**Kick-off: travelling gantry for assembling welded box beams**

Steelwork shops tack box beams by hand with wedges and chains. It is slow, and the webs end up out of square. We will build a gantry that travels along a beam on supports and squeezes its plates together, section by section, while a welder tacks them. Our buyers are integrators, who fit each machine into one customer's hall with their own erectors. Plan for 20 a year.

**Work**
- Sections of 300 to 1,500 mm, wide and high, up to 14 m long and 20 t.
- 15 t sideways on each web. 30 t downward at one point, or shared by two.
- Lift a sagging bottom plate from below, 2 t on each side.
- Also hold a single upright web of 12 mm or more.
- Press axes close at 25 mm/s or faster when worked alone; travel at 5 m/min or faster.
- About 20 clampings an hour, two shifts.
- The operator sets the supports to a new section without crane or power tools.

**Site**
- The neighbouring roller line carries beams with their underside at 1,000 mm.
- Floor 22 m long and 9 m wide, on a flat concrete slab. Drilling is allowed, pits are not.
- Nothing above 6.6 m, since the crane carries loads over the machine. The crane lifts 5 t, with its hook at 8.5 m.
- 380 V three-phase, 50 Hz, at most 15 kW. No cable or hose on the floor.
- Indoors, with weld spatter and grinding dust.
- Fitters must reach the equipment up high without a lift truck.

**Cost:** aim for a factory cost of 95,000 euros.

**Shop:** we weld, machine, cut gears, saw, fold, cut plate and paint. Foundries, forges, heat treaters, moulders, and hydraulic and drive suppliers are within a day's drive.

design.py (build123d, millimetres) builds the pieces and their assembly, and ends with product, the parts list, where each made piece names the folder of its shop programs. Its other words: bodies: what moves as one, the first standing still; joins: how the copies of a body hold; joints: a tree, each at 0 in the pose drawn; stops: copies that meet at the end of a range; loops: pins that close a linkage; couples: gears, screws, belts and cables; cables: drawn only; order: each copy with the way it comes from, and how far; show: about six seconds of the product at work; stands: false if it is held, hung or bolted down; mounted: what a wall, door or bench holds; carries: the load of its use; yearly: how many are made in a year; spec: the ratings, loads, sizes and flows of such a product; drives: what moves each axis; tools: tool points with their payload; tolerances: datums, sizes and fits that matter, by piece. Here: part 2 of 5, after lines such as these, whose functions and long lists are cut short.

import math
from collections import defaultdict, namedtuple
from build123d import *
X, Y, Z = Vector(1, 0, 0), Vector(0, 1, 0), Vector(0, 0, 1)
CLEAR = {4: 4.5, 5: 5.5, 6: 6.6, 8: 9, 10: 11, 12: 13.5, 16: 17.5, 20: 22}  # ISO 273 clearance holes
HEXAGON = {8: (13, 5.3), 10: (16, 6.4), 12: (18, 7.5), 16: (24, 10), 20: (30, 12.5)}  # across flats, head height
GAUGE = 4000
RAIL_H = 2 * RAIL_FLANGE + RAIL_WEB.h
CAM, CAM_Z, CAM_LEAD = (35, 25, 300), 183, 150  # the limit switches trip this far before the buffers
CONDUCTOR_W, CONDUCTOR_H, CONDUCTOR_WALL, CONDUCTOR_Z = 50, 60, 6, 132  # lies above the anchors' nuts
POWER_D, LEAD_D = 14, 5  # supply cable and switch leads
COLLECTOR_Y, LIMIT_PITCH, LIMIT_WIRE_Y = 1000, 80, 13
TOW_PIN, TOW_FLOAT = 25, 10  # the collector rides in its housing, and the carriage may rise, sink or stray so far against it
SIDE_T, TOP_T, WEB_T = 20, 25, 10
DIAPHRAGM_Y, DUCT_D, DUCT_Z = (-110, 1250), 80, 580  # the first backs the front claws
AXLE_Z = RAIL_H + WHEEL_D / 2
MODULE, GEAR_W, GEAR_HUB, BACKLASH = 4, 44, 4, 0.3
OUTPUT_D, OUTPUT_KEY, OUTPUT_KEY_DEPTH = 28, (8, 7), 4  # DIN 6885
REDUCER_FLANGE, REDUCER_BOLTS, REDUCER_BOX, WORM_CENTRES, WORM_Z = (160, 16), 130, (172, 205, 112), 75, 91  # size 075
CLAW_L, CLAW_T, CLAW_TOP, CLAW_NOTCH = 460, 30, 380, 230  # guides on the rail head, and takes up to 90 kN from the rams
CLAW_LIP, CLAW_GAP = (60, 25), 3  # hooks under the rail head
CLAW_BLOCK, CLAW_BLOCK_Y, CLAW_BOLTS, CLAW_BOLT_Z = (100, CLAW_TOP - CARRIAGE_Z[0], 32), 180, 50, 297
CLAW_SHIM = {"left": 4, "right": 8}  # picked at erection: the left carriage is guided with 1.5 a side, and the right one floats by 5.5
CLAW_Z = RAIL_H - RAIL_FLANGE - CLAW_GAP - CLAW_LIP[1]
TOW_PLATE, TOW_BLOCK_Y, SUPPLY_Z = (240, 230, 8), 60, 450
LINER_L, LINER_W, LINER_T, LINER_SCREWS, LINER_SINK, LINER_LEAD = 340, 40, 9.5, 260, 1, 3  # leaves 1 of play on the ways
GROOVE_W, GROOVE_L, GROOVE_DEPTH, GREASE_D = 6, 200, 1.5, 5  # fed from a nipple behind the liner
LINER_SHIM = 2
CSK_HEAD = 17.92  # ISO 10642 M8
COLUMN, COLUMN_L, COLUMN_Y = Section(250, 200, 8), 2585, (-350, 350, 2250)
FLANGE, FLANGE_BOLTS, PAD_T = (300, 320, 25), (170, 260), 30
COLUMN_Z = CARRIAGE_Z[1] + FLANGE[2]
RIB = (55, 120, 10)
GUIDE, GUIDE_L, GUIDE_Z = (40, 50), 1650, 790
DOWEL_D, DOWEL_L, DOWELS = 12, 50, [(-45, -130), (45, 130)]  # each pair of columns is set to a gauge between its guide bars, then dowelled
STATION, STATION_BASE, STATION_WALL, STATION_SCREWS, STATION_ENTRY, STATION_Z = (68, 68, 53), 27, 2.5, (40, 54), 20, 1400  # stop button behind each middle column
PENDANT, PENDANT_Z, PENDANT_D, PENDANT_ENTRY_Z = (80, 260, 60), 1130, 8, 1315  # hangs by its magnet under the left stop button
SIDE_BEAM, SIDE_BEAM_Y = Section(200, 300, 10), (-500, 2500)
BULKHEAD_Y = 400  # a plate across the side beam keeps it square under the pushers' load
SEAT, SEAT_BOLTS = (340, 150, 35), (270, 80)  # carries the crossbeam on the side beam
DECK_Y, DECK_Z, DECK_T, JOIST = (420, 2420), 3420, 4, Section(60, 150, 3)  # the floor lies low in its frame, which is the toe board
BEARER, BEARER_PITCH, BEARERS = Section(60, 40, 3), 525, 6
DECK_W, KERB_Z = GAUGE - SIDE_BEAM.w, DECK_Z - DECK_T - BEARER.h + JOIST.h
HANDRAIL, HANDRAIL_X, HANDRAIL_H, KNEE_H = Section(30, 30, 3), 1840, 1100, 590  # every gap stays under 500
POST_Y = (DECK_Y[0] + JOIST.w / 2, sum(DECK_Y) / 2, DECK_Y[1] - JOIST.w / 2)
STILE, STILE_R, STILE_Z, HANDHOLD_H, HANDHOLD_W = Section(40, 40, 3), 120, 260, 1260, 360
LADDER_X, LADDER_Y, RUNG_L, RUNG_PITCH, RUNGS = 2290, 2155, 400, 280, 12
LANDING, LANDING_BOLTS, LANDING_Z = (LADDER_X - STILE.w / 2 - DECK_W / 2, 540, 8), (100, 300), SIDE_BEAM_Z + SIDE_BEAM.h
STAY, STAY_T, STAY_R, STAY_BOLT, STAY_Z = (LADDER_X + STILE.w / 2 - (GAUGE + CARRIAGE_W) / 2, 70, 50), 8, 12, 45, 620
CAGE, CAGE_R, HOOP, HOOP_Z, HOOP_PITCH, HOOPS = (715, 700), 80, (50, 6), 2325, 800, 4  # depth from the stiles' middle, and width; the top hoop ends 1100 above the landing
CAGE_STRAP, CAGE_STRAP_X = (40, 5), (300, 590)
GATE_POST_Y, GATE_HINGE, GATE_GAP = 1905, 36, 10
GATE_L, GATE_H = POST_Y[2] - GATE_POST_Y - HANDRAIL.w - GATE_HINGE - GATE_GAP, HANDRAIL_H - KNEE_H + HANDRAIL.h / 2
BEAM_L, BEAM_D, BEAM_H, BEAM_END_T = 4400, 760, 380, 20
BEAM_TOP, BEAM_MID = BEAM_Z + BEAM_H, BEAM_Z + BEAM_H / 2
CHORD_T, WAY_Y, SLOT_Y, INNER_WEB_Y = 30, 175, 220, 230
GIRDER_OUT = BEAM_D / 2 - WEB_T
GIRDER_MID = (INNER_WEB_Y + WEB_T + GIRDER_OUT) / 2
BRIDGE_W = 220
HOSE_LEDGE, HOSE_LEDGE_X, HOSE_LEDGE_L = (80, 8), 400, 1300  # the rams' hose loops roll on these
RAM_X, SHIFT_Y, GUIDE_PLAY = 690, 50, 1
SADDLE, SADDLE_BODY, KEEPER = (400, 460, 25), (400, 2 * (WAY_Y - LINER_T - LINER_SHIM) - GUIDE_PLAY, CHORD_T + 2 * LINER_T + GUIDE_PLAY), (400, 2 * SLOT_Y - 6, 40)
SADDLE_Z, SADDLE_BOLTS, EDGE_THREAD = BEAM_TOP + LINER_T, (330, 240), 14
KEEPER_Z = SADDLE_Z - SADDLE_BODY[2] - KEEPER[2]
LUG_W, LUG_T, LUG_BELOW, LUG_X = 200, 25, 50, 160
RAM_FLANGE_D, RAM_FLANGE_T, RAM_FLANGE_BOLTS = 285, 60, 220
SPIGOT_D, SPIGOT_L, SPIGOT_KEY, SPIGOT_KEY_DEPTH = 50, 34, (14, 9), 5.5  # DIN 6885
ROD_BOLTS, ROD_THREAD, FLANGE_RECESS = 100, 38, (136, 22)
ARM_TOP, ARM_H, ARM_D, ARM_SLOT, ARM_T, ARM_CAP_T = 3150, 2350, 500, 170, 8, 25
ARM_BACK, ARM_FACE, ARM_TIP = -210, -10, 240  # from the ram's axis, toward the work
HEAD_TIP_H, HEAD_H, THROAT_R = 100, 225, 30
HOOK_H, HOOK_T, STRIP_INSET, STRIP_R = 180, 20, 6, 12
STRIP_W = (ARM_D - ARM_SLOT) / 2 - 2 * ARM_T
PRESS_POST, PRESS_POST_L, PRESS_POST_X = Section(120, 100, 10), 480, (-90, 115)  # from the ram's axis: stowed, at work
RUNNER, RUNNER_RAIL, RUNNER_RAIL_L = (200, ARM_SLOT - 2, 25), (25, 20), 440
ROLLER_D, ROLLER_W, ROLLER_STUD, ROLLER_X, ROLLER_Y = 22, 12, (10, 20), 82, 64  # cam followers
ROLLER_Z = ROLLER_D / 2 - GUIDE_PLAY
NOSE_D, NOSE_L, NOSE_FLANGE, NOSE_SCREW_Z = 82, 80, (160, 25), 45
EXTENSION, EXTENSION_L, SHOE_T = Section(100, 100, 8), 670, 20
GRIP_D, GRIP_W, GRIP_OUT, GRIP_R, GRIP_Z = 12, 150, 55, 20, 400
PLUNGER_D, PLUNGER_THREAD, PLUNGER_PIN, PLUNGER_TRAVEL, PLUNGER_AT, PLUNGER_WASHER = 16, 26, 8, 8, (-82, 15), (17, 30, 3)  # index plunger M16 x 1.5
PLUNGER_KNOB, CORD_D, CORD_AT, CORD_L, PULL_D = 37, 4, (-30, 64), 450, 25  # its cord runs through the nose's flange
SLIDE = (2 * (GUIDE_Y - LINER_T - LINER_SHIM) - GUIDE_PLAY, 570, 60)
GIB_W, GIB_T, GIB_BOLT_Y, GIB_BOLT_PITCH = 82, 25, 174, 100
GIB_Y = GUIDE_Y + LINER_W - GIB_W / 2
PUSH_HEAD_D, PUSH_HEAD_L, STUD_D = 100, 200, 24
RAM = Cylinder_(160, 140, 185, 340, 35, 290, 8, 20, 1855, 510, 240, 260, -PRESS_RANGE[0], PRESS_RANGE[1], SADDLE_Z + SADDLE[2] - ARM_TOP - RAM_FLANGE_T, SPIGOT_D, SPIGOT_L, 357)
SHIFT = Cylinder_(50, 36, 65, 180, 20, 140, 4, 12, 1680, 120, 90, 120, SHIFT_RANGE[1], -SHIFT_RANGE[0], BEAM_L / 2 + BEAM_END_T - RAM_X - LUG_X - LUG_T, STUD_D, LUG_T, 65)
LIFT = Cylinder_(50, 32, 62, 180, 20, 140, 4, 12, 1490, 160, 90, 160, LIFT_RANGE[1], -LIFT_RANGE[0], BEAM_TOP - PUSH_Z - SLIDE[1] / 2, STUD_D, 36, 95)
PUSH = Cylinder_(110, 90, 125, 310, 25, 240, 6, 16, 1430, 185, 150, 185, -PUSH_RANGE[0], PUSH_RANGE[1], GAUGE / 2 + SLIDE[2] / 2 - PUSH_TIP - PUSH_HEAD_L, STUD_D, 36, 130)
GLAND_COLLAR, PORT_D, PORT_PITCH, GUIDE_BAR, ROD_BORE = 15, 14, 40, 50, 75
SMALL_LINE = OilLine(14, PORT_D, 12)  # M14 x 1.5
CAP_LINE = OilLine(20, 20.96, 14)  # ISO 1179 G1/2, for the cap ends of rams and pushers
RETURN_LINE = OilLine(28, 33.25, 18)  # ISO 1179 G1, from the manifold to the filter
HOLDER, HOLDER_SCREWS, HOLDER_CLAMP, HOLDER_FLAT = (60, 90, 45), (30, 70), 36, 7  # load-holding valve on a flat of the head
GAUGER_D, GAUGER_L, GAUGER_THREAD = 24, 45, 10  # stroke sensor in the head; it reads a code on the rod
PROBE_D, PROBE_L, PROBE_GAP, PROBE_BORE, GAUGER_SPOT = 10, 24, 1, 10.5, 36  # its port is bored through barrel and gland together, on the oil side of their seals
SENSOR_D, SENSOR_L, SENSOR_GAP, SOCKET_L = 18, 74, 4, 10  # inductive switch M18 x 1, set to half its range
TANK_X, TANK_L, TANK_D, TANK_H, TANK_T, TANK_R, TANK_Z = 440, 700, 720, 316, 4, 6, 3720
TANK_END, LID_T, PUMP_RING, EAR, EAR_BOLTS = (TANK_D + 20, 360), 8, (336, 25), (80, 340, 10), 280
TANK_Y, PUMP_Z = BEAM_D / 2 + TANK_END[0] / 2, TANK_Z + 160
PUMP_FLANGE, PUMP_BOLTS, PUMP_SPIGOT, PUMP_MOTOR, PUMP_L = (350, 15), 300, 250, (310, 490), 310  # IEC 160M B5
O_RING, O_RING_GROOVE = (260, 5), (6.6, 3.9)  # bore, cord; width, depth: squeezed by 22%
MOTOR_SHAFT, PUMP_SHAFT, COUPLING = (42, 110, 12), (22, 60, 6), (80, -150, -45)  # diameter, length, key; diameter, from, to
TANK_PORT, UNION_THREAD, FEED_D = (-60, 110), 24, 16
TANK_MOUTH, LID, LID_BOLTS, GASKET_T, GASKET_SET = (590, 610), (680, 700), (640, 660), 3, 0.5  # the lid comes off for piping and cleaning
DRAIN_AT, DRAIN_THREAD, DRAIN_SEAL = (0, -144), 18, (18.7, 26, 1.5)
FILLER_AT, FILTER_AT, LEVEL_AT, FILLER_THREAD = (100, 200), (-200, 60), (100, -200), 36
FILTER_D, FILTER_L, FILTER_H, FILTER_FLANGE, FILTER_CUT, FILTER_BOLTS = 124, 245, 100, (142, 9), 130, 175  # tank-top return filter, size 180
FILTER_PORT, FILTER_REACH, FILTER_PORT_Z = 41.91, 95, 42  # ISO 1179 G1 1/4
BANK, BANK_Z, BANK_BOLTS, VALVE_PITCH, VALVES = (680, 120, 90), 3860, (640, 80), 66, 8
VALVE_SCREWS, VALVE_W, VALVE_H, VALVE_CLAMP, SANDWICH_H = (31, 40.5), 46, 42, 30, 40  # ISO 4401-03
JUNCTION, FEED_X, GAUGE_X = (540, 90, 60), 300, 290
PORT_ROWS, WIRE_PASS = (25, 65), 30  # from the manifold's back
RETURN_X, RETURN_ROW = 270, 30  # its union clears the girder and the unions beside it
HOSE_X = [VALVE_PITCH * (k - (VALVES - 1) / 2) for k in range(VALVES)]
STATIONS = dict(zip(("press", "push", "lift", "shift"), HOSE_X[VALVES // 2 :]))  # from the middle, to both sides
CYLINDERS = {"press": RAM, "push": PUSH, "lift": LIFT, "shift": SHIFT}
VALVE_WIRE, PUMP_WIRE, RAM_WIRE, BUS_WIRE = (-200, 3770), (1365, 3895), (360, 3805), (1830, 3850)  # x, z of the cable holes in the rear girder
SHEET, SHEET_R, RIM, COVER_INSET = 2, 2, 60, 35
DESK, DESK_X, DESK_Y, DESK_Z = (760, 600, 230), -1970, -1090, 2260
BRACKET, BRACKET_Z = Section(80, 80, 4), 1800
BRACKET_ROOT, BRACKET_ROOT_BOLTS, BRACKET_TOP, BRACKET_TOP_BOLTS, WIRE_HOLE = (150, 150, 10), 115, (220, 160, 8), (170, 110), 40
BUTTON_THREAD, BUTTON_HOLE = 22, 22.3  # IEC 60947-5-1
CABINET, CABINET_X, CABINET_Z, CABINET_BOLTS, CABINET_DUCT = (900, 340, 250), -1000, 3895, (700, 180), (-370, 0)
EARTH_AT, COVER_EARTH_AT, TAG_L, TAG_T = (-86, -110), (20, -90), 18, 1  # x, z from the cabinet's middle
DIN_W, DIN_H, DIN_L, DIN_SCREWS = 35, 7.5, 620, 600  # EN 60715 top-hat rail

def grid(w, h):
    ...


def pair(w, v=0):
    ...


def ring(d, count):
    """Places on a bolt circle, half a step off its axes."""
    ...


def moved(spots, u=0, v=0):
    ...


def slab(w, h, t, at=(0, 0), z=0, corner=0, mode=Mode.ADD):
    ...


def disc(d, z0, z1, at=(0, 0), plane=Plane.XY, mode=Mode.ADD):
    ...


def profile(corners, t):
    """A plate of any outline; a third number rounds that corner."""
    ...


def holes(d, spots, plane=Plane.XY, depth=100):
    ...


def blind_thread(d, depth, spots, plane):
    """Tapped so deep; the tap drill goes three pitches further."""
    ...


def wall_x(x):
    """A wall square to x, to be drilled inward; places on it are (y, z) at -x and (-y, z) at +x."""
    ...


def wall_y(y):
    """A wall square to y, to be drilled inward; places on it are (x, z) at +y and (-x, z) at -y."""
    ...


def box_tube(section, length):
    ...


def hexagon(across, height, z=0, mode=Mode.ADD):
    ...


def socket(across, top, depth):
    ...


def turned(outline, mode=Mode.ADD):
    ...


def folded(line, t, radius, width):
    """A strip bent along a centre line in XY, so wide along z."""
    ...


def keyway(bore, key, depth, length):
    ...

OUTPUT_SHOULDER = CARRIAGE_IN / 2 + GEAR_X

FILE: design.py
def make_gearmotor_output():
    end = OUTPUT_SHOULDER + GEAR_W - 1
    with BuildPart() as output:
        disc(35, 20.1, OUTPUT_SHOULDER)
        disc(116, WORM_Z - 15, WORM_Z + 15)  # bronze worm wheel
        disc(60, WORM_Z - 29.9, WORM_Z + 29.9)
        disc(OUTPUT_D, OUTPUT_SHOULDER, end)
        slab(OUTPUT_KEY[1], OUTPUT_KEY[0] - 0.02, 36, (OUTPUT_KEY_DEPTH - OUTPUT_D / 2 - OUTPUT_KEY[1] / 2, 0), OUTPUT_SHOULDER + 3)
        disc(10, end - 22, end, mode=Mode.SUBTRACT)
    return output.part


def make_claw_block():
    """The origin is level with its bolts."""
    with BuildPart() as block:
        slab(*CLAW_BLOCK, (0, CLAW_TOP - CLAW_BLOCK[1] / 2 - CLAW_BOLT_Z))
        holes(16, pair(CLAW_BOLTS))
    return block.part


def shim(t):
    slab(*CLAW_BLOCK[:2], t, (0, CLAW_TOP - CLAW_BLOCK[1] / 2 - CLAW_BOLT_Z))
    holes(CLEAR[16], pair(CLAW_BOLTS))


def make_guide_shim():
    with BuildPart() as plate:
        shim(CLAW_SHIM["left"])
    return plate.part


def make_float_shim():
    with BuildPart() as plate:
        shim(CLAW_SHIM["right"])
    return plate.part


def liner_holes(v=0):
    """Two screws, and the grease nipple between them."""
    return [*pair(LINER_SCREWS, v), (0, v)]


CLAW_BOLT_Y = [block + bolt for block, _ in pair(2 * CLAW_BLOCK_Y) for bolt, _ in pair(CLAW_BOLTS)]
CLAW_LINER_Z = RAIL_H - LINER_W / 2


def make_claw():
    """The origin is on the axle; the notch leaves the bolts of the bearing's cover free."""
    with BuildPart() as claw:
        slab(CLAW_L, CLAW_TOP - CLAW_Z, CLAW_T, (0, (CLAW_TOP + CLAW_Z) / 2 - AXLE_Z))
        holes(CLAW_NOTCH, [(0, 0)])
        holes(CLEAR[16], [(y, CLAW_BOLT_Z - AXLE_Z) for y in CLAW_BOLT_Y])
        holes(8, liner_holes(CLAW_LINER_Z - AXLE_Z))
    return claw.part


def make_claw_lip():
    with BuildPart() as lip:
        slab(*CLAW_LIP, CLAW_L)
    return lip.part


def make_liner():
    with BuildPart() as liner:
        slab(LINER_L, LINER_W, LINER_T)
        chamfer(liner.edges().filter_by(Axis.Y).group_by(Axis.Z)[-1], LINER_LEAD)  # rides over the rail's seams, and pushes grit aside
        holes(GREASE_D, [(0, 0)])
        with Locations(*[(x, y, LINER_T) for x, y in pair(LINER_SCREWS)]):
            CounterSinkHole(CLEAR[8] / 2, CSK_HEAD / 2 + LINER_SINK, counter_sink_angle=90)
        with BuildSketch(Plane.XY.offset(LINER_T)):
            SlotOverall(GROOVE_L, GROOVE_W)
        extrude(amount=-GROOVE_DEPTH, mode=Mode.SUBTRACT)
    return liner.part


def make_liner_shim():
    with BuildPart() as plate:
        slab(LINER_L, LINER_W, LINER_SHIM)
        holes(CLEAR[8], pair(LINER_SCREWS))
    return plate.part


def make_grease_nipple():
    with BuildPart() as nipple:
        hexagon(9, 3)
        disc(8, -5.5, 0)
        turned([(0, 3), (2.5, 3), (2.5, 6), (3.25, 7.5), (2, 10), (0, 10)])
    return nipple.part


TOW_BOLTS = [block + bolt for block, _ in pair(2 * TOW_BLOCK_Y) for bolt, _ in pair(CLAW_BOLTS)]


def make_tow_plate():
    """Tows the collector by a pin in an upright slot, and carries the limit switches; the origin is level with its bolts."""
    with BuildPart() as plate:
        slab(*TOW_PLATE, (0, 25 - TOW_PLATE[1] / 2), corner=15)
        holes(CLEAR[16], [(y, 0) for y in TOW_BOLTS])
        with BuildSketch(), Locations((0, CONDUCTOR_Z - CLAW_BOLT_Z)):
            SlotCenterToCenter(2 * TOW_FLOAT, TOW_PIN + 0.6, rotation=90)
        extrude(amount=TOW_PLATE[2], mode=Mode.SUBTRACT)
        holes(SENSOR_D, pair(2 * LIMIT_PITCH, CAM_Z - CLAW_BOLT_Z))
    return plate.part


def make_grommet(hole, wall, cable, leads=0):
    """Lines a hole in a wall, and grips a cable with or without two leads beside it."""
    with BuildPart() as grommet:
        disc(hole + 12, 0, 5)
        chamfer(grommet.edges().sort_by(Axis.Z)[-1], 2)
        disc(hole + 0.4, -wall, 0)
        holes(cable, [(0, 0)], Plane.XY.offset(-wall))
        if leads:
            holes(leads, pair(2 * LIMIT_WIRE_Y), Plane.XY.offset(-wall))
    return grommet.part


def make_duct_grommet():
    """Split, it closes round each cable that leaves the cabinet; one column of them turns left in the girder, the other right."""
    left = {0: POWER_D, INNER_ROW: MOTOR_CABLE_D, -INNER_ROW: CONTROL_D, OUTER_ROW: LEAD_D, -OUTER_ROW: LEAD_D, STOP_ROW: LEAD_D, -STOP_ROW: LEAD_D}
    right = {0: POWER_D, INNER_ROW: MOTOR_CABLE_D, 3 - INNER_ROW: LEAD_D, 4 - OUTER_ROW: MULTICORE_D, OUTER_ROW: LEAD_D, STOP_ROW: LEAD_D, -STOP_ROW: LEAD_D}
    wall = SHEET + WEB_T
    with BuildPart() as grommet:
        disc(DUCT_D + 12, 0, 5)
        chamfer(grommet.edges().sort_by(Axis.Z)[-1], 2)
        disc(DUCT_D + 0.4, -wall, 0)
        for way, column in ((-1, left), (1, right)):
            for up, d in column.items():
                holes(d, [(9 * way, -up)], Plane.XY.offset(-wall))
    return grommet.part


def make_proximity_switch(reach):
    """Its face lies so far below its lock nut."""
    with BuildPart() as switch:
        disc(SENSOR_D, -reach, SENSOR_L - reach)
        hexagon(24, 4)
        disc(12, 0, SENSOR_L - reach + SOCKET_L)  # M12 socket
    return switch.part


# ---------------------------------------------------------------- columns, side beams, deck


def make_column():
    with BuildPart() as column:
        box_tube(COLUMN, COLUMN_L)
    return column.part


def make_desk_column():
    """The left front column, which carries the control box."""
    at = (DESK_X + GAUGE / 2, BRACKET_Z - COLUMN_Z)
    with BuildPart() as column:
        box_tube(COLUMN, COLUMN_L)
        holes(WIRE_HOLE, [(-at[0], at[1])], wall_y(-COLUMN.h / 2), COLUMN.wall)
        holes(8, moved(grid(BRACKET_ROOT_BOLTS, BRACKET_ROOT_BOLTS), -at[0], at[1]), wall_y(-COLUMN.h / 2), COLUMN.wall)
    return column.part


def middle_column():
    back, up = wall_y(-COLUMN.h / 2), STATION_Z - COLUMN_Z
    box_tube(COLUMN, COLUMN_L)
    holes(STATION_ENTRY, [(0, up)], back, COLUMN.wall)
    holes(4, moved(grid(*STATION_SCREWS), v=up), back, COLUMN.wall)


def make_stop_column():
    """The right middle column, which carries a stop button."""
    with BuildPart() as column:
        middle_column()
    return column.part


def make_pendant_column():
    """The left one, which also lets out the pendant's cable."""
    with BuildPart() as column:
        middle_column()
        holes(STATION_ENTRY, [(0, PENDANT_ENTRY_Z - COLUMN_Z)], wall_y(-COLUMN.h / 2), COLUMN.wall)
    return column.part


def make_pendant():
    """Stop button, axis selector, speed knob and two buttons that work while they are held."""
    with BuildPart() as pendant:
        slab(*PENDANT, corner=15)
        fillet(pendant.faces().sort_by(Axis.Z)[-1].edges(), 6)
        for k, (d, high) in enumerate(((40, 30), (30, 22), (24, 16), (29, 8), (29, 8))):
            disc(d, PENDANT[2], PENDANT[2] + high, (0, 48 * (2 - k)))
    return pendant.part


def station_shell(z0, z1, hollow_z):
    slab(*STATION[:2], z1 - z0, z=z0, corner=5)
    slab(STATION[0] - 2 * STATION_WALL, STATION[1] - 2 * STATION_WALL, z1 - z0 - STATION_WALL, z=hollow_z, corner=3, mode=Mode.SUBTRACT)


def make_station_base():
    """Its back is drilled for the lead, which comes straight out of the column."""
    with BuildPart() as base:
        station_shell(0, STATION_BASE, STATION_WALL)
        holes(CLEAR[4], grid(*STATION_SCREWS))
        holes(STATION_ENTRY, [(0, 0)])
    return base.part


def make_station_lid():
    with BuildPart() as lid:
        station_shell(STATION_BASE, STATION[2], STATION_BASE)
        holes(BUTTON_THREAD, [(0, 0)])
    return lid.part


def make_column_flange():
    with BuildPart() as flange:
        slab(*FLANGE, corner=5)
        holes(CLEAR[20], grid(*FLANGE_BOLTS))
        holes(DOWEL_D, DOWELS)
        holes(DUCT_D, [(0, 0)])
    return flange.part


def make_column_rib():
    with BuildPart() as rib:
        profile([(0, 0), (RIB[0], 0), (RIB[0], 15), (15, RIB[1]), (0, RIB[1])], RIB[2])
    return rib.part


def make_guide_bar():
    with BuildPart() as bar:
        slab(*GUIDE, GUIDE_L)
    return bar.part


SIDE_BEAM_START, REAR_BEAM_START = SIDE_BEAM_Y[0] + WEB_T, BULKHEAD_Y + WEB_T
SIDE_HOSE_Y = 139


def make_front_side_beam():
    """Its top is at -y. The lift rod, the pusher's hoses and the cables pass through it."""
    along = lambda *ys: [(0, y - SIDE_BEAM_START) for y in ys]
    with BuildPart() as beam:
        box_tube(SIDE_BEAM, BULKHEAD_Y - SIDE_BEAM_START)
        holes(50, along(0, SIDE_HOSE_Y), wall_y(-SIDE_BEAM.h / 2), SIDE_BEAM.h)
        holes(DUCT_D, along(GIRDER_MID), wall_y(-SIDE_BEAM.h / 2), SIDE_BEAM.wall)
        holes(DUCT_D, along(*COLUMN_Y[:2]), wall_y(SIDE_BEAM.h / 2), SIDE_BEAM.wall)
    return beam.part


def rear_side_beam():
    box_tube(SIDE_BEAM, SIDE_BEAM_Y[1] - WEB_T - REAR_BEAM_START)
    holes(12, [(0, COLUMN_Y[2] - REAR_BEAM_START)], wall_y(SIDE_BEAM.h / 2), SIDE_BEAM.wall)  # vent


def make_rear_side_beam():
    with BuildPart() as beam:
        rear_side_beam()
    return beam.part


def make_ladder_side_beam():
    with BuildPart() as beam:
        rear_side_beam()
        holes(10, moved(grid(*LANDING_BOLTS), v=LADDER_Y - REAR_BEAM_START), wall_y(-SIDE_BEAM.h / 2), SIDE_BEAM.wall)
    return beam.part


def make_side_beam_cap():
    with BuildPart() as cap:
        slab(SIDE_BEAM.w - 4, SIDE_BEAM.h - 4, WEB_T, corner=2 * SIDE_BEAM.wall - 2)
    return cap.part


def make_column_pad():
    with BuildPart() as pad:
        slab(*FLANGE[:2], PAD_T, corner=5)
        holes(20, grid(*FLANGE_BOLTS))
        holes(DOWEL_D, DOWELS)
        holes(DUCT_D, [(0, 0)])
    return pad.part


def make_beam_seat():
    with BuildPart() as seat:
        slab(*SEAT, corner=10)
        holes(CLEAR[20], grid(*SEAT_BOLTS))
        holes(DUCT_D, [(0, 0)])
    return seat.part


REAR_POSTS = [(k * HANDRAIL_X / 2, POST_Y[2]) for k in range(-2, 3)]
SIDE_POSTS = [spot for y in POST_Y[:2] for spot in pair(2 * HANDRAIL_X, y)]
JOIST_L = DECK_Y[1] - DECK_Y[0] - 2 * JOIST.w


def make_deck_beam():
    with BuildPart() as beam:
        box_tube(JOIST, DECK_W)
    return beam.part


def make_deck_joist():
    with BuildPart() as joist:
        box_tube(JOIST, JOIST_L)
    return joist.part


def make_deck_bearer():
    with BuildPart() as bearer:
        box_tube(BEARER, JOIST_L)
    return bearer.part


def make_deck_plate():
    with BuildPart() as plate:
        slab(2 * HANDRAIL_X - JOIST.w, JOIST_L, DECK_T, corner=10)
    return plate.part


def make_handrail_post():
    with BuildPart() as post:
        box_tube(HANDRAIL, DECK_Z + HANDRAIL_H - HANDRAIL.h - KERB_Z)
    return post.part


def make_rear_handrail():
    with BuildPart() as rail:
        box_tube(HANDRAIL, 2 * HANDRAIL_X + HANDRAIL.w)
    return rail.part


def make_side_handrail():
    with BuildPart() as rail:
        box_tube(HANDRAIL, POST_Y[2] - POST_Y[0])
    return rail.part


def make_rear_knee_rail():
    with BuildPart() as rail:
        box_tube(HANDRAIL, HANDRAIL_X / 2 - HANDRAIL.w)
    return rail.part


def make_side_knee_rail():
    with BuildPart() as rail:
        box_tube(HANDRAIL, POST_Y[1] - POST_Y[0] - HANDRAIL.w)
    return rail.part


def make_gate_handrail():
    with BuildPart() as rail:
        box_tube(HANDRAIL, GATE_POST_Y - POST_Y[0] + HANDRAIL.w)
    return rail.part


def make_front_handrail():
    """Closes the deck's front above the crossbeam."""
    with BuildPart() as rail:
        box_tube(HANDRAIL, 2 * HANDRAIL_X - HANDRAIL.w)
    return rail.part


def make_gate_knee_rail():
    with BuildPart() as rail:
        box_tube(HANDRAIL, GATE_POST_Y - POST_Y[1] - HANDRAIL.w)
    return rail.part


def make_gate_hinge():
    """Its barrel holds the closing spring and both stops. The gate's axis is z, and it shuts along +x."""
    with BuildPart() as barrel:
        disc(HANDRAIL.w, HANDRAIL.h + 0.5, GATE_H - HANDRAIL.h - 0.5)
        slab(GATE_HINGE, 8, GATE_H - 4 * HANDRAIL.h, (-GATE_HINGE / 2, 0), 2 * HANDRAIL.h)
        disc(HANDRAIL.w - 8, 3 * HANDRAIL.h, GATE_H - 3 * HANDRAIL.h, mode=Mode.SUBTRACT)
        holes(12.2, [(0, 0)], depth=GATE_H)
    return barrel.part


def make_gate():
    with BuildPart() as gate:
        for z in (0, GATE_H - HANDRAIL.h):
            slab(GATE_L, HANDRAIL.w, HANDRAIL.h, (GATE_L / 2, 0), z)
            disc(HANDRAIL.w, z, z + HANDRAIL.h)
        slab(HANDRAIL.w, HANDRAIL.w, GATE_H, (GATE_L - HANDRAIL.w / 2, 0))
        disc(12, 0, GATE_H)
        slab(2 * HANDRAIL.w + GATE_GAP - 8, 5, 80, (GATE_L + GATE_GAP / 2 - 4, (HANDRAIL.w + 5) / 2), GATE_H / 2 - 40)  # shuts on the post, from the deck's side
    return gate.part


STILE_TOP = LANDING_Z + LANDING[2] + HANDHOLD_H - STILE.w / 2 - STILE_Z
STILE_LINE = [(0, 0), (0, STILE_TOP), (-HANDHOLD_W, STILE_TOP), (-HANDHOLD_W, LANDING_Z + LANDING[2] - STILE_Z)]
STAY_LINE = [(STAY[0], STAY_T / 2), (STAY_T / 2, STAY_T / 2), (STAY_T / 2, STAY[1])]
HOOP_HALF = [(0, RUNG_L / 2 + STILE.h), (0, (CAGE[1] + HOOP[1]) / 2), (CAGE[0] + HOOP[1] / 2, (CAGE[1] + HOOP[1]) / 2)]
HOOP_LINE = HOOP_HALF + [(u, -v) for u, v in reversed(HOOP_HALF)]


def make_ladder_stile():
    """Its top is bent over into a handhold, which stands on the landing."""
    with BuildPart() as stile:
        with BuildLine() as path:
            FilletPolyline(*STILE_LINE, radius=STILE_R)
        with BuildSketch(Plane.XZ):
            RectangleRounded(STILE.w, STILE.h, 2 * STILE.wall)
            RectangleRounded(STILE.w - 2 * STILE.wall, STILE.h - 2 * STILE.wall, STILE.wall, mode=Mode.SUBTRACT)
        sweep(path=path.wire())
    return stile.part


def make_ladder_rung():
    with BuildPart() as rung:
        box_tube(HANDRAIL, RUNG_L)
    return rung.part


def make_ladder_stay():
    with BuildPart() as stay:
        folded(STAY_LINE, STAY_T, STAY_R, STAY[2])
        holes(CLEAR[10], [(STAY_BOLT, STAY[2] / 2)], Plane.YZ, STAY_T)
    return stay.part


def make_cage_hoop():
    """Its ends meet the outer sides of the stiles."""
    with BuildPart() as hoop:
        folded(HOOP_LINE, HOOP[1], CAGE_R, HOOP[0])
    return hoop.part


def make_cage_strap():
    with BuildPart() as strap:
        slab(*CAGE_STRAP, (HOOPS - 1) * HOOP_PITCH + HOOP[0])
    return strap.part


def make_landing():
    """The origin is over the middle of the side beam."""
    with BuildPart() as landing:
        slab(*LANDING, ((LANDING[0] - SIDE_BEAM.w) / 2, 0), corner=10)
        holes(CLEAR[10], grid(*LANDING_BOLTS))
    return landing.part


def make_tube_plug():
    with BuildPart() as plug:
        slab(HANDRAIL.w, HANDRAIL.h, 4, corner=2 * HANDRAIL.wall)
        slab(HANDRAIL.w - 2 * HANDRAIL.wall, HANDRAIL.h - 2 * HANDRAIL.wall, 12, z=-12, corner=HANDRAIL.wall)
    return plug.part


# ---------------------------------------------------------------- crossbeam

EAR_X = (TANK_X - WEB_T - EAR[0] / 2, TANK_X + TANK_L + WEB_T + EAR[0] / 2)
EAR_SPOTS = [(0, k * EAR_BOLTS / 2) for k in (-1, 1)]


def make_front_web():
    with BuildPart() as web:
        slab(BEAM_L, BEAM_H, WEB_T)
    return web.part


def make_rear_web():
    """Carries the cabinet, the valve bank and the tank."""
    with BuildPart() as web:
        slab(BEAM_L, BEAM_H, WEB_T)
        holes(WIRE_PASS, moved([VALVE_WIRE, PUMP_WIRE], v=-BEAM_MID))
        holes(10, moved(grid(*BANK_BOLTS), v=BANK_Z - BEAM_MID))
        holes(10, [spot for x in EAR_X for spot in moved(EAR_SPOTS, x, PUMP_Z - BEAM_MID)])
        holes(8, moved(grid(*CABINET_BOLTS), CABINET_X, CABINET_Z - BEAM_MID))
        holes(CLEAR[8], moved(pair(DIN_SCREWS), CABINET_X, CABINET_Z - BEAM_MID))
        holes(5, moved([EARTH_AT], CABINET_X, CABINET_Z - BEAM_MID))
        holes(DUCT_D, moved([CABINET_DUCT], CABINET_X, CABINET_Z - BEAM_MID))
    return web.part


def make_front_inner_web():
    with BuildPart() as web:
        slab(BEAM_L, BEAM_H - 2 * CHORD_T, WEB_T)
    return web.part


def make_rear_inner_web():
    with BuildPart() as web:
        slab(BEAM_L, BEAM_H - 2 * CHORD_T, WEB_T)
        holes(WIRE_PASS, [spot for x, z in (RAM_WIRE, BUS_WIRE) for spot in pair(2 * x, z - BEAM_MID)])
    return web.part


def make_top_chord():
    with BuildPart() as chord:
        slab(GIRDER_OUT - WAY_Y, CHORD_T, BEAM_L)
    return chord.part


def make_hose_ledge():
    with BuildPart() as ledge:
        slab(*HOSE_LEDGE, HOSE_LEDGE_L)
    return ledge.part


def make_bottom_chord():
    """Its origin lies under the middle of the girder's hollow."""
    with BuildPart() as chord:
        slab(BEAM_L, GIRDER_OUT - SLOT_Y, CHORD_T, (0, (GIRDER_OUT + SLOT_Y) / 2 - GIRDER_MID))
        holes(20, [spot for x, _ in pair(GAUGE) for spot in moved(grid(*SEAT_BOLTS), x)])
        holes(DUCT_D, pair(GAUGE))
    return chord.part


def make_girder_diaphragm():
    with BuildPart() as diaphragm:
        slab(GIRDER_OUT - INNER_WEB_Y - WEB_T, BEAM_H - 2 * CHORD_T, WEB_T)
        slab(DUCT_D, 270, WEB_T, corner=20, mode=Mode.SUBTRACT)
    return diaphragm.part


def make_beam_end():
    with BuildPart() as end:
        slab(BEAM_D, BEAM_H, BEAM_END_T)
        holes(SHIFT.head + 1, [(SHIFT_Y, 0)])
        holes(SHIFT.bolt, moved(ring(SHIFT.circle, SHIFT.bolts), SHIFT_Y))
    return end.part


def make_lift_bridge():
    with BuildPart() as bridge:
        slab(BRIDGE_W, 2 * WAY_Y, CHORD_T)
        holes(LIFT.head + 3, [(0, 0)])
        holes(LIFT.bolt, ring(LIFT.circle, LIFT.bolts))
    return bridge.part


# ---------------------------------------------------------------- saddles and arms

LINER_Y = WAY_Y + LINER_W / 2 + 1
SADDLE_LINER_HOLES = liner_holes(-LINER_Y) + liner_holes(LINER_Y)
RECESS_Z = RAM_FLANGE_T - FLANGE_RECESS[1]
RAM_FLANGE_OUTLINE = [(SPIGOT_D / 2 + 1, 0), (RAM_FLANGE_D / 2 - 3, 0), (RAM_FLANGE_D / 2, 3), (RAM_FLANGE_D / 2, RAM_FLANGE_T - 1), (RAM_FLANGE_D / 2 - 1, RAM_FLANGE_T),
                      (FLANGE_RECESS[0] / 2, RAM_FLANGE_T), (FLANGE_RECESS[0] / 2, RECESS_Z), (SPIGOT_D / 2, RECESS_Z), (SPIGOT_D / 2, 1)]


def make_saddle_plate():
    with BuildPart() as plate:
        slab(*SADDLE, corner=10)
        holes(RAM.head + 1, [(0, 0)])
        holes(CLEAR[RAM.bolt], ring(RAM.circle, RAM.bolts))
        holes(CLEAR[16], grid(*SADDLE_BOLTS))
        holes(8, SADDLE_LINER_HOLES)
    return plate.part


def make_saddle_body():
    with BuildPart() as body:
        slab(*SADDLE_BODY)
        holes(RAM.head + 3, [(0, 0)])
        holes(CLEAR[RAM.bolt], ring(RAM.circle, RAM.bolts))
        holes(CLEAR[16], grid(*SADDLE_BOLTS))
        for side in (-1, 1):
            blind_thread(8, EDGE_THREAD, pair(LINER_SCREWS, SADDLE_BODY[2] / 2), wall_y(side * SADDLE_BODY[1] / 2))
    return body.part


def make_saddle_keeper():
    with BuildPart() as keeper:
        slab(*KEEPER, corner=10)
        holes(RAM.head + 3, [(0, 0)])
        holes(RAM.bolt, ring(RAM.circle, RAM.bolts))
        holes(16, grid(*SADDLE_BOLTS))
        holes(8, SADDLE_LINER_HOLES)
    return keeper.part


def make_saddle_lug():
    up = KEEPER_Z - BEAM_MID
    with BuildPart() as lug:
        profile([(-LUG_W / 2 + 15, up), (-LUG_BELOW, -LUG_BELOW, 20), (LUG_BELOW, -LUG_BELOW, 20), (LUG_W / 2 - 15, up)], LUG_T)
        holes(STUD_D, [(0, 0)])
    return lug.part

def make_ram_flange():
    """The rod bears on z = 0; the heads of its screws lie in the recess."""
    with BuildPart() as flange:
        turned(RAM_FLANGE_OUTLINE)
        holes(CLEAR[16], ring(RAM_FLANGE_BOLTS, 8))
        holes(CLEAR[20], ring(ROD_BOLTS, 8))
        keyway(SPIGOT_D, SPIGOT_KEY, SPIGOT_KEY_DEPTH, RECESS_Z)
    return flange.part


# The arm's plates are drawn with the ram's axis on x = 0 and the arm's top on y = 0.
HOOK_TOP = HOOK_H - ARM_H
ARM_HEAD = [(ARM_FACE, -HEAD_H, THROAT_R), (ARM_TIP, -HEAD_TIP_H), (ARM_TIP, -ARM_CAP_T), (ARM_BACK, -ARM_CAP_T)]
STRIP_IN = STRIP_INSET + ARM_T / 2
STRIP_LINE = [(ARM_FACE - STRIP_IN, HOOK_TOP), (ARM_FACE - STRIP_IN, STRIP_INSET - HEAD_H), (ARM_TIP - STRIP_IN, STRIP_INSET - HEAD_TIP_H), (ARM_TIP - STRIP_IN, -ARM_CAP_T)]
HOOK_W, HOOK_D = ARM_TIP - ARM_BACK, ARM_D - 2 * ARM_T
RUNNER_STOPS = [x + e * (RUNNER[0] + HEXAGON[10][0]) / 2 for e, x in zip((-1, 1), PRESS_POST_X)]  # two bolt heads


def make_arm_outer_plate():
    with BuildPart() as plate:
        profile([(ARM_BACK, -ARM_H), (ARM_TIP, -ARM_H), (ARM_TIP, HOOK_TOP), (ARM_FACE, HOOK_TOP, 10), *ARM_HEAD], ARM_T)
    return plate.part


def make_arm_inner_plate():
    with BuildPart() as plate:
        profile([(ARM_BACK, HOOK_TOP), (ARM_FACE, HOOK_TOP), *ARM_HEAD], ARM_T)
    return plate.part


def make_arm_back_strip():
    with BuildPart() as strip:
        slab(STRIP_W, -HOOK_TOP - ARM_CAP_T, ARM_T)
    return strip.part


def make_arm_face_strip():
    with BuildPart() as strip:
        folded(STRIP_LINE, ARM_T, STRIP_R, STRIP_W)
    return strip.part


def make_arm_cap():
    """Its seams in the slot are bevelled and ground flush, so that the runner passes."""
    with BuildPart() as cap:
        slab(HOOK_W, ARM_D, ARM_CAP_T, ((ARM_TIP + ARM_BACK) / 2, 0))
        holes(16, ring(RAM_FLANGE_BOLTS, 8))
        holes(10, [(x, 0) for x in RUNNER_STOPS])
        holes(PLUNGER_PIN + 3, [(x + PLUNGER_AT[0], PLUNGER_AT[1]) for x in PRESS_POST_X])
    return cap.part


def make_hook_plate():
    with BuildPart() as plate:
        slab(HOOK_W, HOOK_D, HOOK_T)
    return plate.part


def make_hook_wall():
    with BuildPart() as wall:
        slab(HOOK_D, HOOK_H - 2 * HOOK_T, ARM_T)
    return wall.part


def make_hook_rib():
    with BuildPart() as rib:
        slab(HOOK_W - 2 * ARM_T, HOOK_H - 2 * HOOK_T, HOOK_T)
    return rib.part


def make_runner_rail():
    with BuildPart() as rail:
        slab(*RUNNER_RAIL, RUNNER_RAIL_L)
    return rail.part


def make_runner():
    """The origin is on the post's axis; the rollers lie in the notches at its corners."""
    with BuildPart() as runner:
        slab(RUNNER[0], 2 * ROLLER_Y, RUNNER[2], corner=3)
        slab(2 * ROLLER_X - ROLLER_D - 12, *RUNNER[1:], corner=3)
        holes(PLUNGER_D, [PLUNGER_AT])
        for side in (-1, 1):
            blind_thread(ROLLER_STUD[0], ROLLER_STUD[1] + 2, pair(2 * ROLLER_X, ROLLER_Z), wall_y(side * ROLLER_Y))
    return runner.part


def make_roller_stud():
    with BuildPart() as stud:
        disc(ROLLER_STUD[0], -ROLLER_STUD[1], ROLLER_W + 1)
        disc(17, 0, 1.5)
        disc(17, ROLLER_W - 0.5, ROLLER_W + 1)
        socket(5, ROLLER_W + 1, 4)
    return stud.part


def make_roller():
    with BuildPart() as roller:
        disc(ROLLER_D, 0.6, ROLLER_W + 0.6)
        holes(ROLLER_STUD[0] + 0.06, [(0, 0)])
        disc(17.4, 0, 1.6, mode=Mode.SUBTRACT)
        disc(17.4, ROLLER_W - 0.6, ROLLER_W + 1, mode=Mode.SUBTRACT)
    return roller.part


def make_press_post():
    with BuildPart() as post:
        box_tube(PRESS_POST, PRESS_POST_L)
    return post.part


NOSE_END = NOSE_FLANGE[1] + NOSE_L
NOSE_OUTLINE = [(0, 0), (NOSE_FLANGE[0] / 2 - 1, 0), (NOSE_FLANGE[0] / 2, 1), (NOSE_FLANGE[0] / 2, NOSE_FLANGE[1] - 1), (NOSE_FLANGE[0] / 2 - 1, NOSE_FLANGE[1]),
                (NOSE_D / 2, NOSE_FLANGE[1]), (NOSE_D / 2, NOSE_END - 5), (NOSE_D / 2 - 5, NOSE_END), (0, NOSE_END)]
NOSE_THREAD = 30


def make_post_extension():
    """Its top is z = 0, and it hangs along +z."""
    with BuildPart() as tube:
        box_tube(EXTENSION, EXTENSION_L)
        holes(CLEAR[12], [(0, NOSE_SCREW_Z)], wall_x(-EXTENSION.w / 2), EXTENSION.wall)
    return tube.part


def make_post_shoe():
    with BuildPart() as plate:
        slab(EXTENSION.w, EXTENSION.h, SHOE_T, corner=2 * EXTENSION.wall)
    return plate.part


def make_post_handle():
    with BuildPart() as handle:
        with BuildLine() as path:
            FilletPolyline((-GRIP_W / 2, 0), (-GRIP_W / 2, GRIP_OUT), (GRIP_W / 2, GRIP_OUT), (GRIP_W / 2, 0), radius=GRIP_R)
        with BuildSketch(Plane((-GRIP_W / 2, 0, 0), z_dir=Y)):
            Circle(GRIP_D / 2)
        sweep(path=path.wire())
    return handle.part


def make_knob_screw():
    with BuildPart() as knob:
        disc(12, -30, 0)
        disc(24, 0, 20)
        disc(60, 20, 38)
        holes(18, ring(66, 6), Plane.XY.offset(20))
    return knob.part


def make_pull_knob():
    with BuildPart() as knob:
        Sphere(PULL_D / 2)
        holes(CORD_D, [(0, 0)], Plane.XY.offset(-PULL_D))
    return knob.part


def make_post_flange():
    """With the nose, which points along +z."""
    with BuildPart() as flange:
        turned(NOSE_OUTLINE)
        holes(2 * CORD_D, [(CORD_AT[0], -CORD_AT[1])])
        blind_thread(12, NOSE_THREAD, [(0, NOSE_FLANGE[1] + NOSE_SCREW_Z)], wall_x(-NOSE_D / 2))
    return flange.part


def make_plunger_body():
    with BuildPart() as body:
        disc(PLUNGER_D, -PLUNGER_THREAD, 0)
        hexagon(19, 8)
        disc(PLUNGER_PIN + 0.06, -PLUNGER_THREAD, 8, mode=Mode.SUBTRACT)
    return body.part


def make_plunger_pin():
    with BuildPart() as pin:
        disc(PLUNGER_PIN, -PLUNGER_THREAD - PLUNGER_TRAVEL, 9)
        turned([(0, 8.3), (9.5, 8.3), (9.5, 17), (15.5, 26), (15.5, 31), (9, PLUNGER_KNOB), (0, PLUNGER_KNOB)])  # knob
    return pin.part


# ---------------------------------------------------------------- side carriages

GIB_BOLTS = [(k - 2.5) * GIB_BOLT_PITCH for k in range(6)]
PUSH_HEAD_OUTLINE = [(0, 0), (PUSH_HEAD_D / 2 - 4, 0), (PUSH_HEAD_D / 2, 4), (PUSH_HEAD_D / 2, PUSH_HEAD_L - 8), (PUSH_HEAD_D / 2 - 8, PUSH_HEAD_L), (0, PUSH_HEAD_L)]
STUD_THREAD = 42


def make_slide_web():
    with BuildPart() as web:
        slab(*SLIDE)
        holes(PUSH.head + 3, [(0, 0)])
        holes(CLEAR[16], [(v, u) for u, v in ring(PUSH.circle, PUSH.bolts)] + [spot for z in GIB_BOLTS for spot in pair(2 * GIB_BOLT_Y, z)])
        blind_thread(STUD_D, STUD_THREAD, [(0, SLIDE[2] / 2)], wall_y(SLIDE[1] / 2))
        for side in (-1, 1):
            blind_thread(8, EDGE_THREAD, pair(LINER_SCREWS, SLIDE[2] / 2), wall_x(side * SLIDE[0] / 2))
    return web.part


def gib(bolt_hole):
    """+x points to the column."""
    slab(GIB_W, SLIDE[1], GIB_T, corner=5)
    holes(bolt_hole, [(GIB_BOLT_Y - GIB_Y, z) for z in GIB_BOLTS])
    holes(8, [((GIB_W - LINER_W) / 2, z) for z, _ in liner_holes()])


def make_outer_gib():
    with BuildPart() as plate:
        gib(CLEAR[16])
    return plate.part


def make_inner_gib():
    with BuildPart() as plate:
        gib(16)
    return plate.part


def make_counter_flange():
    with BuildPart() as flange:
        disc(PUSH.flange, 0, PUSH.flange_t)
        holes(PUSH.head + 1, [(0, 0)])
        holes(PUSH.bolt, ring(PUSH.circle, PUSH.bolts))
    return flange.part


def make_push_head():
    with BuildPart() as head:
        turned(PUSH_HEAD_OUTLINE)
        blind_thread(STUD_D, STUD_THREAD, [(0, 0)], Plane((0, 0, PUSH_HEAD_L), z_dir=-Z))
    return head.part


# ---------------------------------------------------------------- hydraulic cylinders: the flange's seat is z = 0, and the rod points to -z


def piston_span(c):
    top = c.back - c.bore / 4 - c.inward
    return top - 0.7 * c.bore, top


def ports(c):
    """The heights of the two oil ports in the head; each opens to both sides, and one side is plugged."""
    return -c.port - PORT_PITCH / 2, -c.port + PORT_PITCH / 2


def oil_lines(c):
    """The lines to those ports: first the rod end, then the cap end."""
    return SMALL_LINE, CAP_LINE if c in (RAM, PUSH) else SMALL_LINE


def port_face(c):
    """The cylinders that bear a weight have flats for their holding valves."""
    return c.head / 2 - HOLDER_FLAT * (c in (RAM, LIFT))


def gauger_z(c):
    return RAM_WIRE[1] - SADDLE_Z - SADDLE[2] if c is RAM else -c.port


def gauger_seat(c):
    """From the axis to the spot face that sets the stroke sensor's gap, and seals it."""
    return c.rod / 2 + PROBE_GAP + PROBE_L


def seals(c):
    """Inside and outside diameter, foot and top of each seal."""
    low, top = piston_span(c)
    deep, long = 0.3 * (c.bore - c.rod), top - low
    return {"wiper": (c.rod + 0.02, c.rod + 2 * deep, 2 - c.nose, 8 - c.nose),
            "rod seal": (c.rod + 0.02, c.rod + 2 * deep, 22 - c.nose, 32 - c.nose),
            "piston seal": (c.bore - 2 * deep, c.bore - 0.02, low + 0.6 * long, low + 0.85 * long),
            "wear band": (c.bore - 5, c.bore - 0.04, low + 0.15 * long, low + 0.45 * long)}


def make_barrel(c):
    mouth, pipe = GLAND_COLLAR - c.nose, round(c.bore / 12) + 5
    with BuildPart() as barrel:
        disc(c.tube, mouth, c.back)
        chamfer(barrel.edges().sort_by(Axis.Z)[-1], 2)
        disc(c.head, mouth, c.head_l - c.nose)
        disc(c.head, -SADDLE[2], c.flange_t + 15)  # spigot and hub
        disc(c.flange, 0, c.flange_t)
        holes(CLEAR[c.bolt], ring(c.circle, c.bolts))
        disc(pipe, ports(c)[1], c.back - 5, (0, (c.tube + pipe) / 2 - 1))  # the oil's way to the far end
        disc(c.bore, mouth, c.back - c.bore / 4, mode=Mode.SUBTRACT)
        for side in (-1, 1):
            face = wall_x(side * port_face(c))
            if c in (RAM, LIFT):
                slab(HOLDER_FLAT, c.head, HOLDER[1] + 2, (side * (c.head - HOLDER_FLAT) / 2, 0), -c.port - HOLDER[1] / 2 - 1, mode=Mode.SUBTRACT)
                holes(6, moved(grid(*HOLDER_SCREWS), v=-c.port), face, 12)
            for z, line in zip(ports(c), oil_lines(c)):
                holes(line.port, [(0, z)], face, line.depth)
        holes(GAUGER_SPOT, [(0, gauger_z(c))], wall_y(-c.head / 2), c.head / 2 - gauger_seat(c))
        holes(PORT_D, [(0, gauger_z(c))], wall_y(-gauger_seat(c)), GAUGER_THREAD + 2)
        holes(PROBE_BORE, [(0, gauger_z(c))], wall_y(-gauger_seat(c)), PROBE_L)
        if c is RAM:
            foot = piston_span(c)[0] - c.outward
            slab(GUIDE_BAR, GUIDE_BAR, c.back - 10 - foot, z=foot)  # keeps the arm from turning
    return barrel.part


def make_gland(c):
    """With the stop tube, which keeps the piston far enough from the gland to carry side loads."""
    top = piston_span(c)[0] - c.outward
    with BuildPart() as gland:
        disc(c.head, -c.nose, GLAND_COLLAR - c.nose)
        chamfer(gland.edges().sort_by(Axis.Z)[0], 2)
        disc(c.bore, -c.nose, top)
        disc(c.rod + 0.1, -c.nose, top, mode=Mode.SUBTRACT)
        disc(c.rod + 6, c.bore - c.nose, top, mode=Mode.SUBTRACT)
        for _, outside, z0, z1 in (seals(c)["wiper"], seals(c)["rod seal"]):
            disc(outside, z0, z1, mode=Mode.SUBTRACT)
        holes(PROBE_BORE, [(0, gauger_z(c))], wall_y(-gauger_seat(c)), gauger_seat(c))
    return gland.part


def make_rod(c):
    low, top = piston_span(c)
    with BuildPart() as rod:
        disc(c.bore - 0.2, low, top)
        for inside, _, z0, z1 in (seals(c)["piston seal"], seals(c)["wear band"]):
            disc(c.bore, z0, z1, mode=Mode.SUBTRACT)
            disc(inside, z0, z1)
        disc(c.rod, -c.reach, low)
        disc(c.stud - 0.04 * (c is RAM), -c.reach - c.stud_l, -c.reach)
        if c is RAM:
            chamfer(rod.edges().sort_by(Axis.Z)[0], 1)
            slab(SPIGOT_KEY[1], SPIGOT_KEY[0] - 0.04, c.stud_l - 2, (c.stud / 2 - SPIGOT_KEY_DEPTH + SPIGOT_KEY[1] / 2, 0), 2 - c.reach - c.stud_l)
            holes(20, ring(ROD_BOLTS, 8), Plane.XY.offset(-c.reach), ROD_THREAD)
            disc(ROD_BORE, 100 - c.reach, low, mode=Mode.SUBTRACT)
            slab(GUIDE_BAR + 0.2, GUIDE_BAR + 0.2, top - low, z=low, mode=Mode.SUBTRACT)
    return rod.part


def make_seal(c, name):
    inside, outside, z0, z1 = seals(c)[name]
    with BuildPart() as seal:
        disc(outside, z0, z1)
        disc(inside, z0, z1, mode=Mode.SUBTRACT)
    return seal.part


def make_holding_valve(c):
    """Flanged over both ports of a cylinder, with its O-rings; the ram's has a pressure sensor on its piston side."""
    with BuildPart() as valve:
        slab(*HOLDER)
        holes(CLEAR[6], grid(*HOLDER_SCREWS))
        holes(11, grid(*HOLDER_SCREWS), Plane.XY.offset(HOLDER_CLAMP))
        disc(27 if c is RAM else 22, -HOLDER[0] / 2 - 25, HOLDER[0] / 2 + 25, (0, HOLDER[2] / 2), Plane.YZ)  # cartridges
        if c is RAM:
            disc(20, -HOLDER[1] / 2 - 30, 0, (0, HOLDER[2] / 2), Plane.XZ)
        for (y, _), line in zip(pair(PORT_PITCH), oil_lines(c)):
            holes(line.port, [(0, y)], Plane.XY.offset(HOLDER[2] - line.depth))
    return valve.part


def make_stroke_sensor():
    with BuildPart() as sensor:
        disc(PORT_D, -GAUGER_THREAD, 0)
        disc(PROBE_D, -PROBE_L, 0)
        hexagon(GAUGER_D, 8)
        disc(GAUGER_D - 2, 0, GAUGER_L)
    return sensor.part


# ---------------------------------------------------------------- power pack

TANK_LINE = [(x * (TANK_D - TANK_T) / 2, y) for x, y in ((-1, TANK_H), (-1, TANK_T / 2), (1, TANK_T / 2), (1, TANK_H))]


def make_tank_shell():
    with BuildPart() as shell:
        folded(TANK_LINE, TANK_T, TANK_R, TANK_L)
    return shell.part


def make_tank_end():
    with BuildPart() as end:
        slab(*TANK_END, WEB_T)
        holes(UNION_THREAD, [TANK_PORT])
        holes(DRAIN_THREAD, [DRAIN_AT])
    return end.part


def make_pump_plate():
    with BuildPart() as plate:
        slab(*TANK_END, WEB_T)
        holes(PUMP_SPIGOT + 1, [(0, 0)])
    return plate.part


def make_pump_ring():
    """Welded on inside and outside, so that no oil reaches its threads."""
    with BuildPart() as seat:
        disc(PUMP_RING[0], 0, PUMP_RING[1])
        holes(PUMP_SPIGOT + 1, [(0, 0)])
        holes(16, ring(PUMP_BOLTS, 4))
    return seat.part


def make_pump_seal():
    with BuildPart() as seal:
        Torus(sum(O_RING) / 2, O_RING[1] / 2)
    return seal.part


def make_tank_union():
    with BuildPart() as union:
        disc(UNION_THREAD, -14, 0)
        hexagon(30, 30)
        disc(FEED_D, -14, 30, mode=Mode.SUBTRACT)
    return union.part


def make_drain_plug():
    with BuildPart() as plug:
        disc(DRAIN_THREAD, -12, 0)
        disc(23, 0, 4)
        socket(8, 4, 7.5)
    return plug.part


LID_SPOTS = [(i * LID_BOLTS[0] / 3, j * LID_BOLTS[1] / 3) for i in (-1.5, -0.5, 0.5, 1.5) for j in (-1.5, -0.5, 0.5, 1.5) if 1.5 in (abs(i), abs(j))]
FILTER_SPOTS = [(0, k * FILTER_BOLTS / 2) for k in (-1, 1)]


def make_tank_rim():
    with BuildPart() as rim:
        slab(TANK_L, TANK_D, WEB_T)
        slab(*TANK_MOUTH, WEB_T, corner=30, mode=Mode.SUBTRACT)
        holes(8, LID_SPOTS)
    return rim.part


def make_tank_gasket():
    with BuildPart() as gasket:
        slab(*LID, GASKET_T, corner=15)
        slab(*TANK_MOUTH, GASKET_T, corner=30, mode=Mode.SUBTRACT)
        holes(CLEAR[8], LID_SPOTS)
    return gasket.part


def make_tank_lid():
    with BuildPart() as lid:
        slab(*LID, LID_T, corner=15)
        holes(CLEAR[8], LID_SPOTS)
        holes(FILLER_THREAD, [FILLER_AT])
        holes(SENSOR_D, [LEVEL_AT])
        holes(FILTER_CUT, [FILTER_AT])
        holes(10, moved(FILTER_SPOTS, *FILTER_AT))
    return lid.part


def make_tank_ear():
    with BuildPart() as ear:
        slab(*EAR)
        holes(CLEAR[10], EAR_SPOTS)
    return ear.part


def make_pump_motor():
    """Its flange lies on the bell housing's."""
    d, length = PUMP_MOTOR
    with BuildPart() as motor:
        disc(PUMP_FLANGE[0], 0, PUMP_FLANGE[1])
        holes(CLEAR[16], ring(PUMP_BOLTS, 4))
        disc(220, 0, 80)
        with BuildSketch(Plane.XY.offset(80)):
            Circle(0.42 * d)
            with PolarLocations(0.44 * d, 24):
                Rectangle(0.1 * d, 6)
        extrude(amount=length - 190)
        disc(d, length - 110, length)  # fan cowl
        slab(90, 150, 150, (-0.55 * d, 0), 100)  # terminal box
        disc(45.06, 0, length - 90, mode=Mode.SUBTRACT)
        disc(161, 90, length - 140, mode=Mode.SUBTRACT)
        disc(d - 6, length - 90, length - 3, mode=Mode.SUBTRACT)
        holes(40, ring(200, 10), Plane.XY.offset(length - 3))
    return motor.part


def keyed_end(shaft, z, play=0, mode=Mode.ADD):
    d, length, key = shaft
    disc(d + play, z, z + length, mode=mode)
    slab(key, key + play, length, (d / 2 - key / 5, 0), z, mode=mode)


def make_pump_rotor():
    d, length = PUMP_MOTOR
    with BuildPart() as rotor:
        keyed_end(MOTOR_SHAFT, -MOTOR_SHAFT[1])
        disc(45, 0, length - 30)
        disc(160, 90.2, length - 140.2)
        disc(d - 50, length - 70, length - 30)  # fan
    return rotor.part


def make_coupling():
    d, start, end = COUPLING
    with BuildPart() as coupling:
        disc(d, start, end)
        keyed_end(MOTOR_SHAFT, PUMP_FLANGE[1] - MOTOR_SHAFT[1], -0.02, Mode.SUBTRACT)
        keyed_end(PUMP_SHAFT, -170, -0.02, Mode.SUBTRACT)
    return coupling.part


def make_pump_shaft():
    with BuildPart() as shaft:
        keyed_end(PUMP_SHAFT, -170)
        disc(25, 20 - PUMP_L, -170)
        disc(50, 50 - PUMP_L, 90 - PUMP_L)  # driving gear
    return shaft.part


def make_pump():
    """Bell housing, gear pump and suction strainer, which hang in the oil."""
    with BuildPart() as pump:
        turned([(0, 0), (PUMP_SPIGOT / 2, 0), (PUMP_SPIGOT / 2, -20), (70, -170), (0, -170)])
        disc(PUMP_FLANGE[0], 0, PUMP_FLANGE[1])
        holes(CLEAR[16], ring(PUMP_BOLTS, 4))
        inside, (wide, deep) = O_RING[0] / 2 + 0.3, O_RING_GROOVE  # the ring is stretched over the inner wall
        turned([(inside, 0), (inside + wide, 0), (inside + wide, deep), (inside, deep)], Mode.SUBTRACT)
        slab(110, 130, 140, z=-PUMP_L, corner=25)
        disc(70, -PUMP_L - 160, 10 - PUMP_L, (0, -80))
        turned([(0, PUMP_FLANGE[1]), (110, PUMP_FLANGE[1]), (110, -20), (60, -160), (0, -160)], Mode.SUBTRACT)
        disc(32, -175, 0, mode=Mode.SUBTRACT)
        disc(25.06, 19 - PUMP_L, 0, mode=Mode.SUBTRACT)
        disc(50.1, 49.9 - PUMP_L, 90.1 - PUMP_L, mode=Mode.SUBTRACT)
    return pump.part


def make_filler():
    with BuildPart() as filler:
        disc(70, 0, 36)
        fillet(filler.edges().sort_by(Axis.Z)[-1], 8)
        disc(FILLER_THREAD, -14, 0)
    return filler.part


def make_return_filter():
    with BuildPart() as body:
        with BuildSketch():
            Circle(FILTER_FLANGE[0] / 2)
            SlotCenterToCenter(FILTER_BOLTS, 30, rotation=90)
        extrude(amount=FILTER_FLANGE[1])
        holes(CLEAR[10], FILTER_SPOTS)
        disc(FILTER_D, 25 - FILTER_L, FILTER_H)
        disc(55, -FILTER_L, 0)  # outlet, under the lowest oil level
        disc(FILTER_PORT + 10, 0, FILTER_REACH, (0, FILTER_PORT_Z), wall_x(-FILTER_REACH))
        holes(FILTER_PORT, [(0, FILTER_PORT_Z)], wall_x(-FILTER_REACH), 20)  # inlet, above the lid
    return body.part


def make_level_switch():
    with BuildPart() as switch:
        disc(30, 0, 22)
        disc(SENSOR_D, -12, 0)
        disc(8, -200, 0)
        disc(16, -190, -160)  # float
    return switch.part


VALVE_HOLES = [spot for x in HOSE_X for spot in moved(grid(*VALVE_SCREWS), x)]


def make_manifold():
    """Eight ISO 4401 size 03 stations; its back is z = 0, and all its ports leave by its top, in the open."""
    with BuildPart() as manifold:
        slab(*BANK)
        holes(CLEAR[10], grid(*BANK_BOLTS))
        for axis, x in STATIONS.items():
            for z, line in zip(PORT_ROWS, oil_lines(CYLINDERS[axis])):
                holes(line.port, pair(2 * x, z), wall_y(BANK[1] / 2), line.depth)
        holes(FEED_D, [(-FEED_X, PORT_ROWS[1])], wall_y(BANK[1] / 2), 12)
        holes(RETURN_LINE.port, [(-RETURN_X, RETURN_ROW)], wall_y(BANK[1] / 2), RETURN_LINE.depth)
        holes(5, VALVE_HOLES, Plane.XY.offset(BANK[2] - 12))
        holes(PORT_D, [(-GAUGE_X, 0)], Plane.XY.offset(BANK[2] - 12))
        disc(36, 0, 70, (-GAUGE_X, BANK[2] / 2), Plane((0, -BANK[1] / 2, 0), x_dir=X, z_dir=-Y))  # relief valve
        slab(*JUNCTION, (0, -(BANK[1] + JUNCTION[1]) / 2))  # junction box with the pressure switch
    return manifold.part


def make_sandwich(length, cartridge, span):
    """A valve that lies under a solenoid valve; its cartridges stand out at both ends."""
    with BuildPart() as valve:
        slab(VALVE_W, length, SANDWICH_H)
        disc(cartridge, -span / 2, span / 2, (0, SANDWICH_H / 2), Plane.XZ)
        holes(CLEAR[5], grid(*VALVE_SCREWS))
    return valve.part


def make_solenoid_valve():
    with BuildPart() as valve:
        slab(VALVE_W, 70, VALVE_H)
        disc(VALVE_H - 2, -105, 105, (0, VALVE_H / 2), Plane.XZ)
        slab(VALVE_W, 28, 36, z=VALVE_H)  # one socket for both coils
        holes(CLEAR[5], grid(*VALVE_SCREWS))
        holes(9.5, grid(*VALVE_SCREWS), Plane.XY.offset(VALVE_CLAMP))
    return valve.part


def make_gauge():
    with BuildPart() as gauge:
        disc(PORT_D, -10, 50)
        disc(63, 50, 80)
    return gauge.part
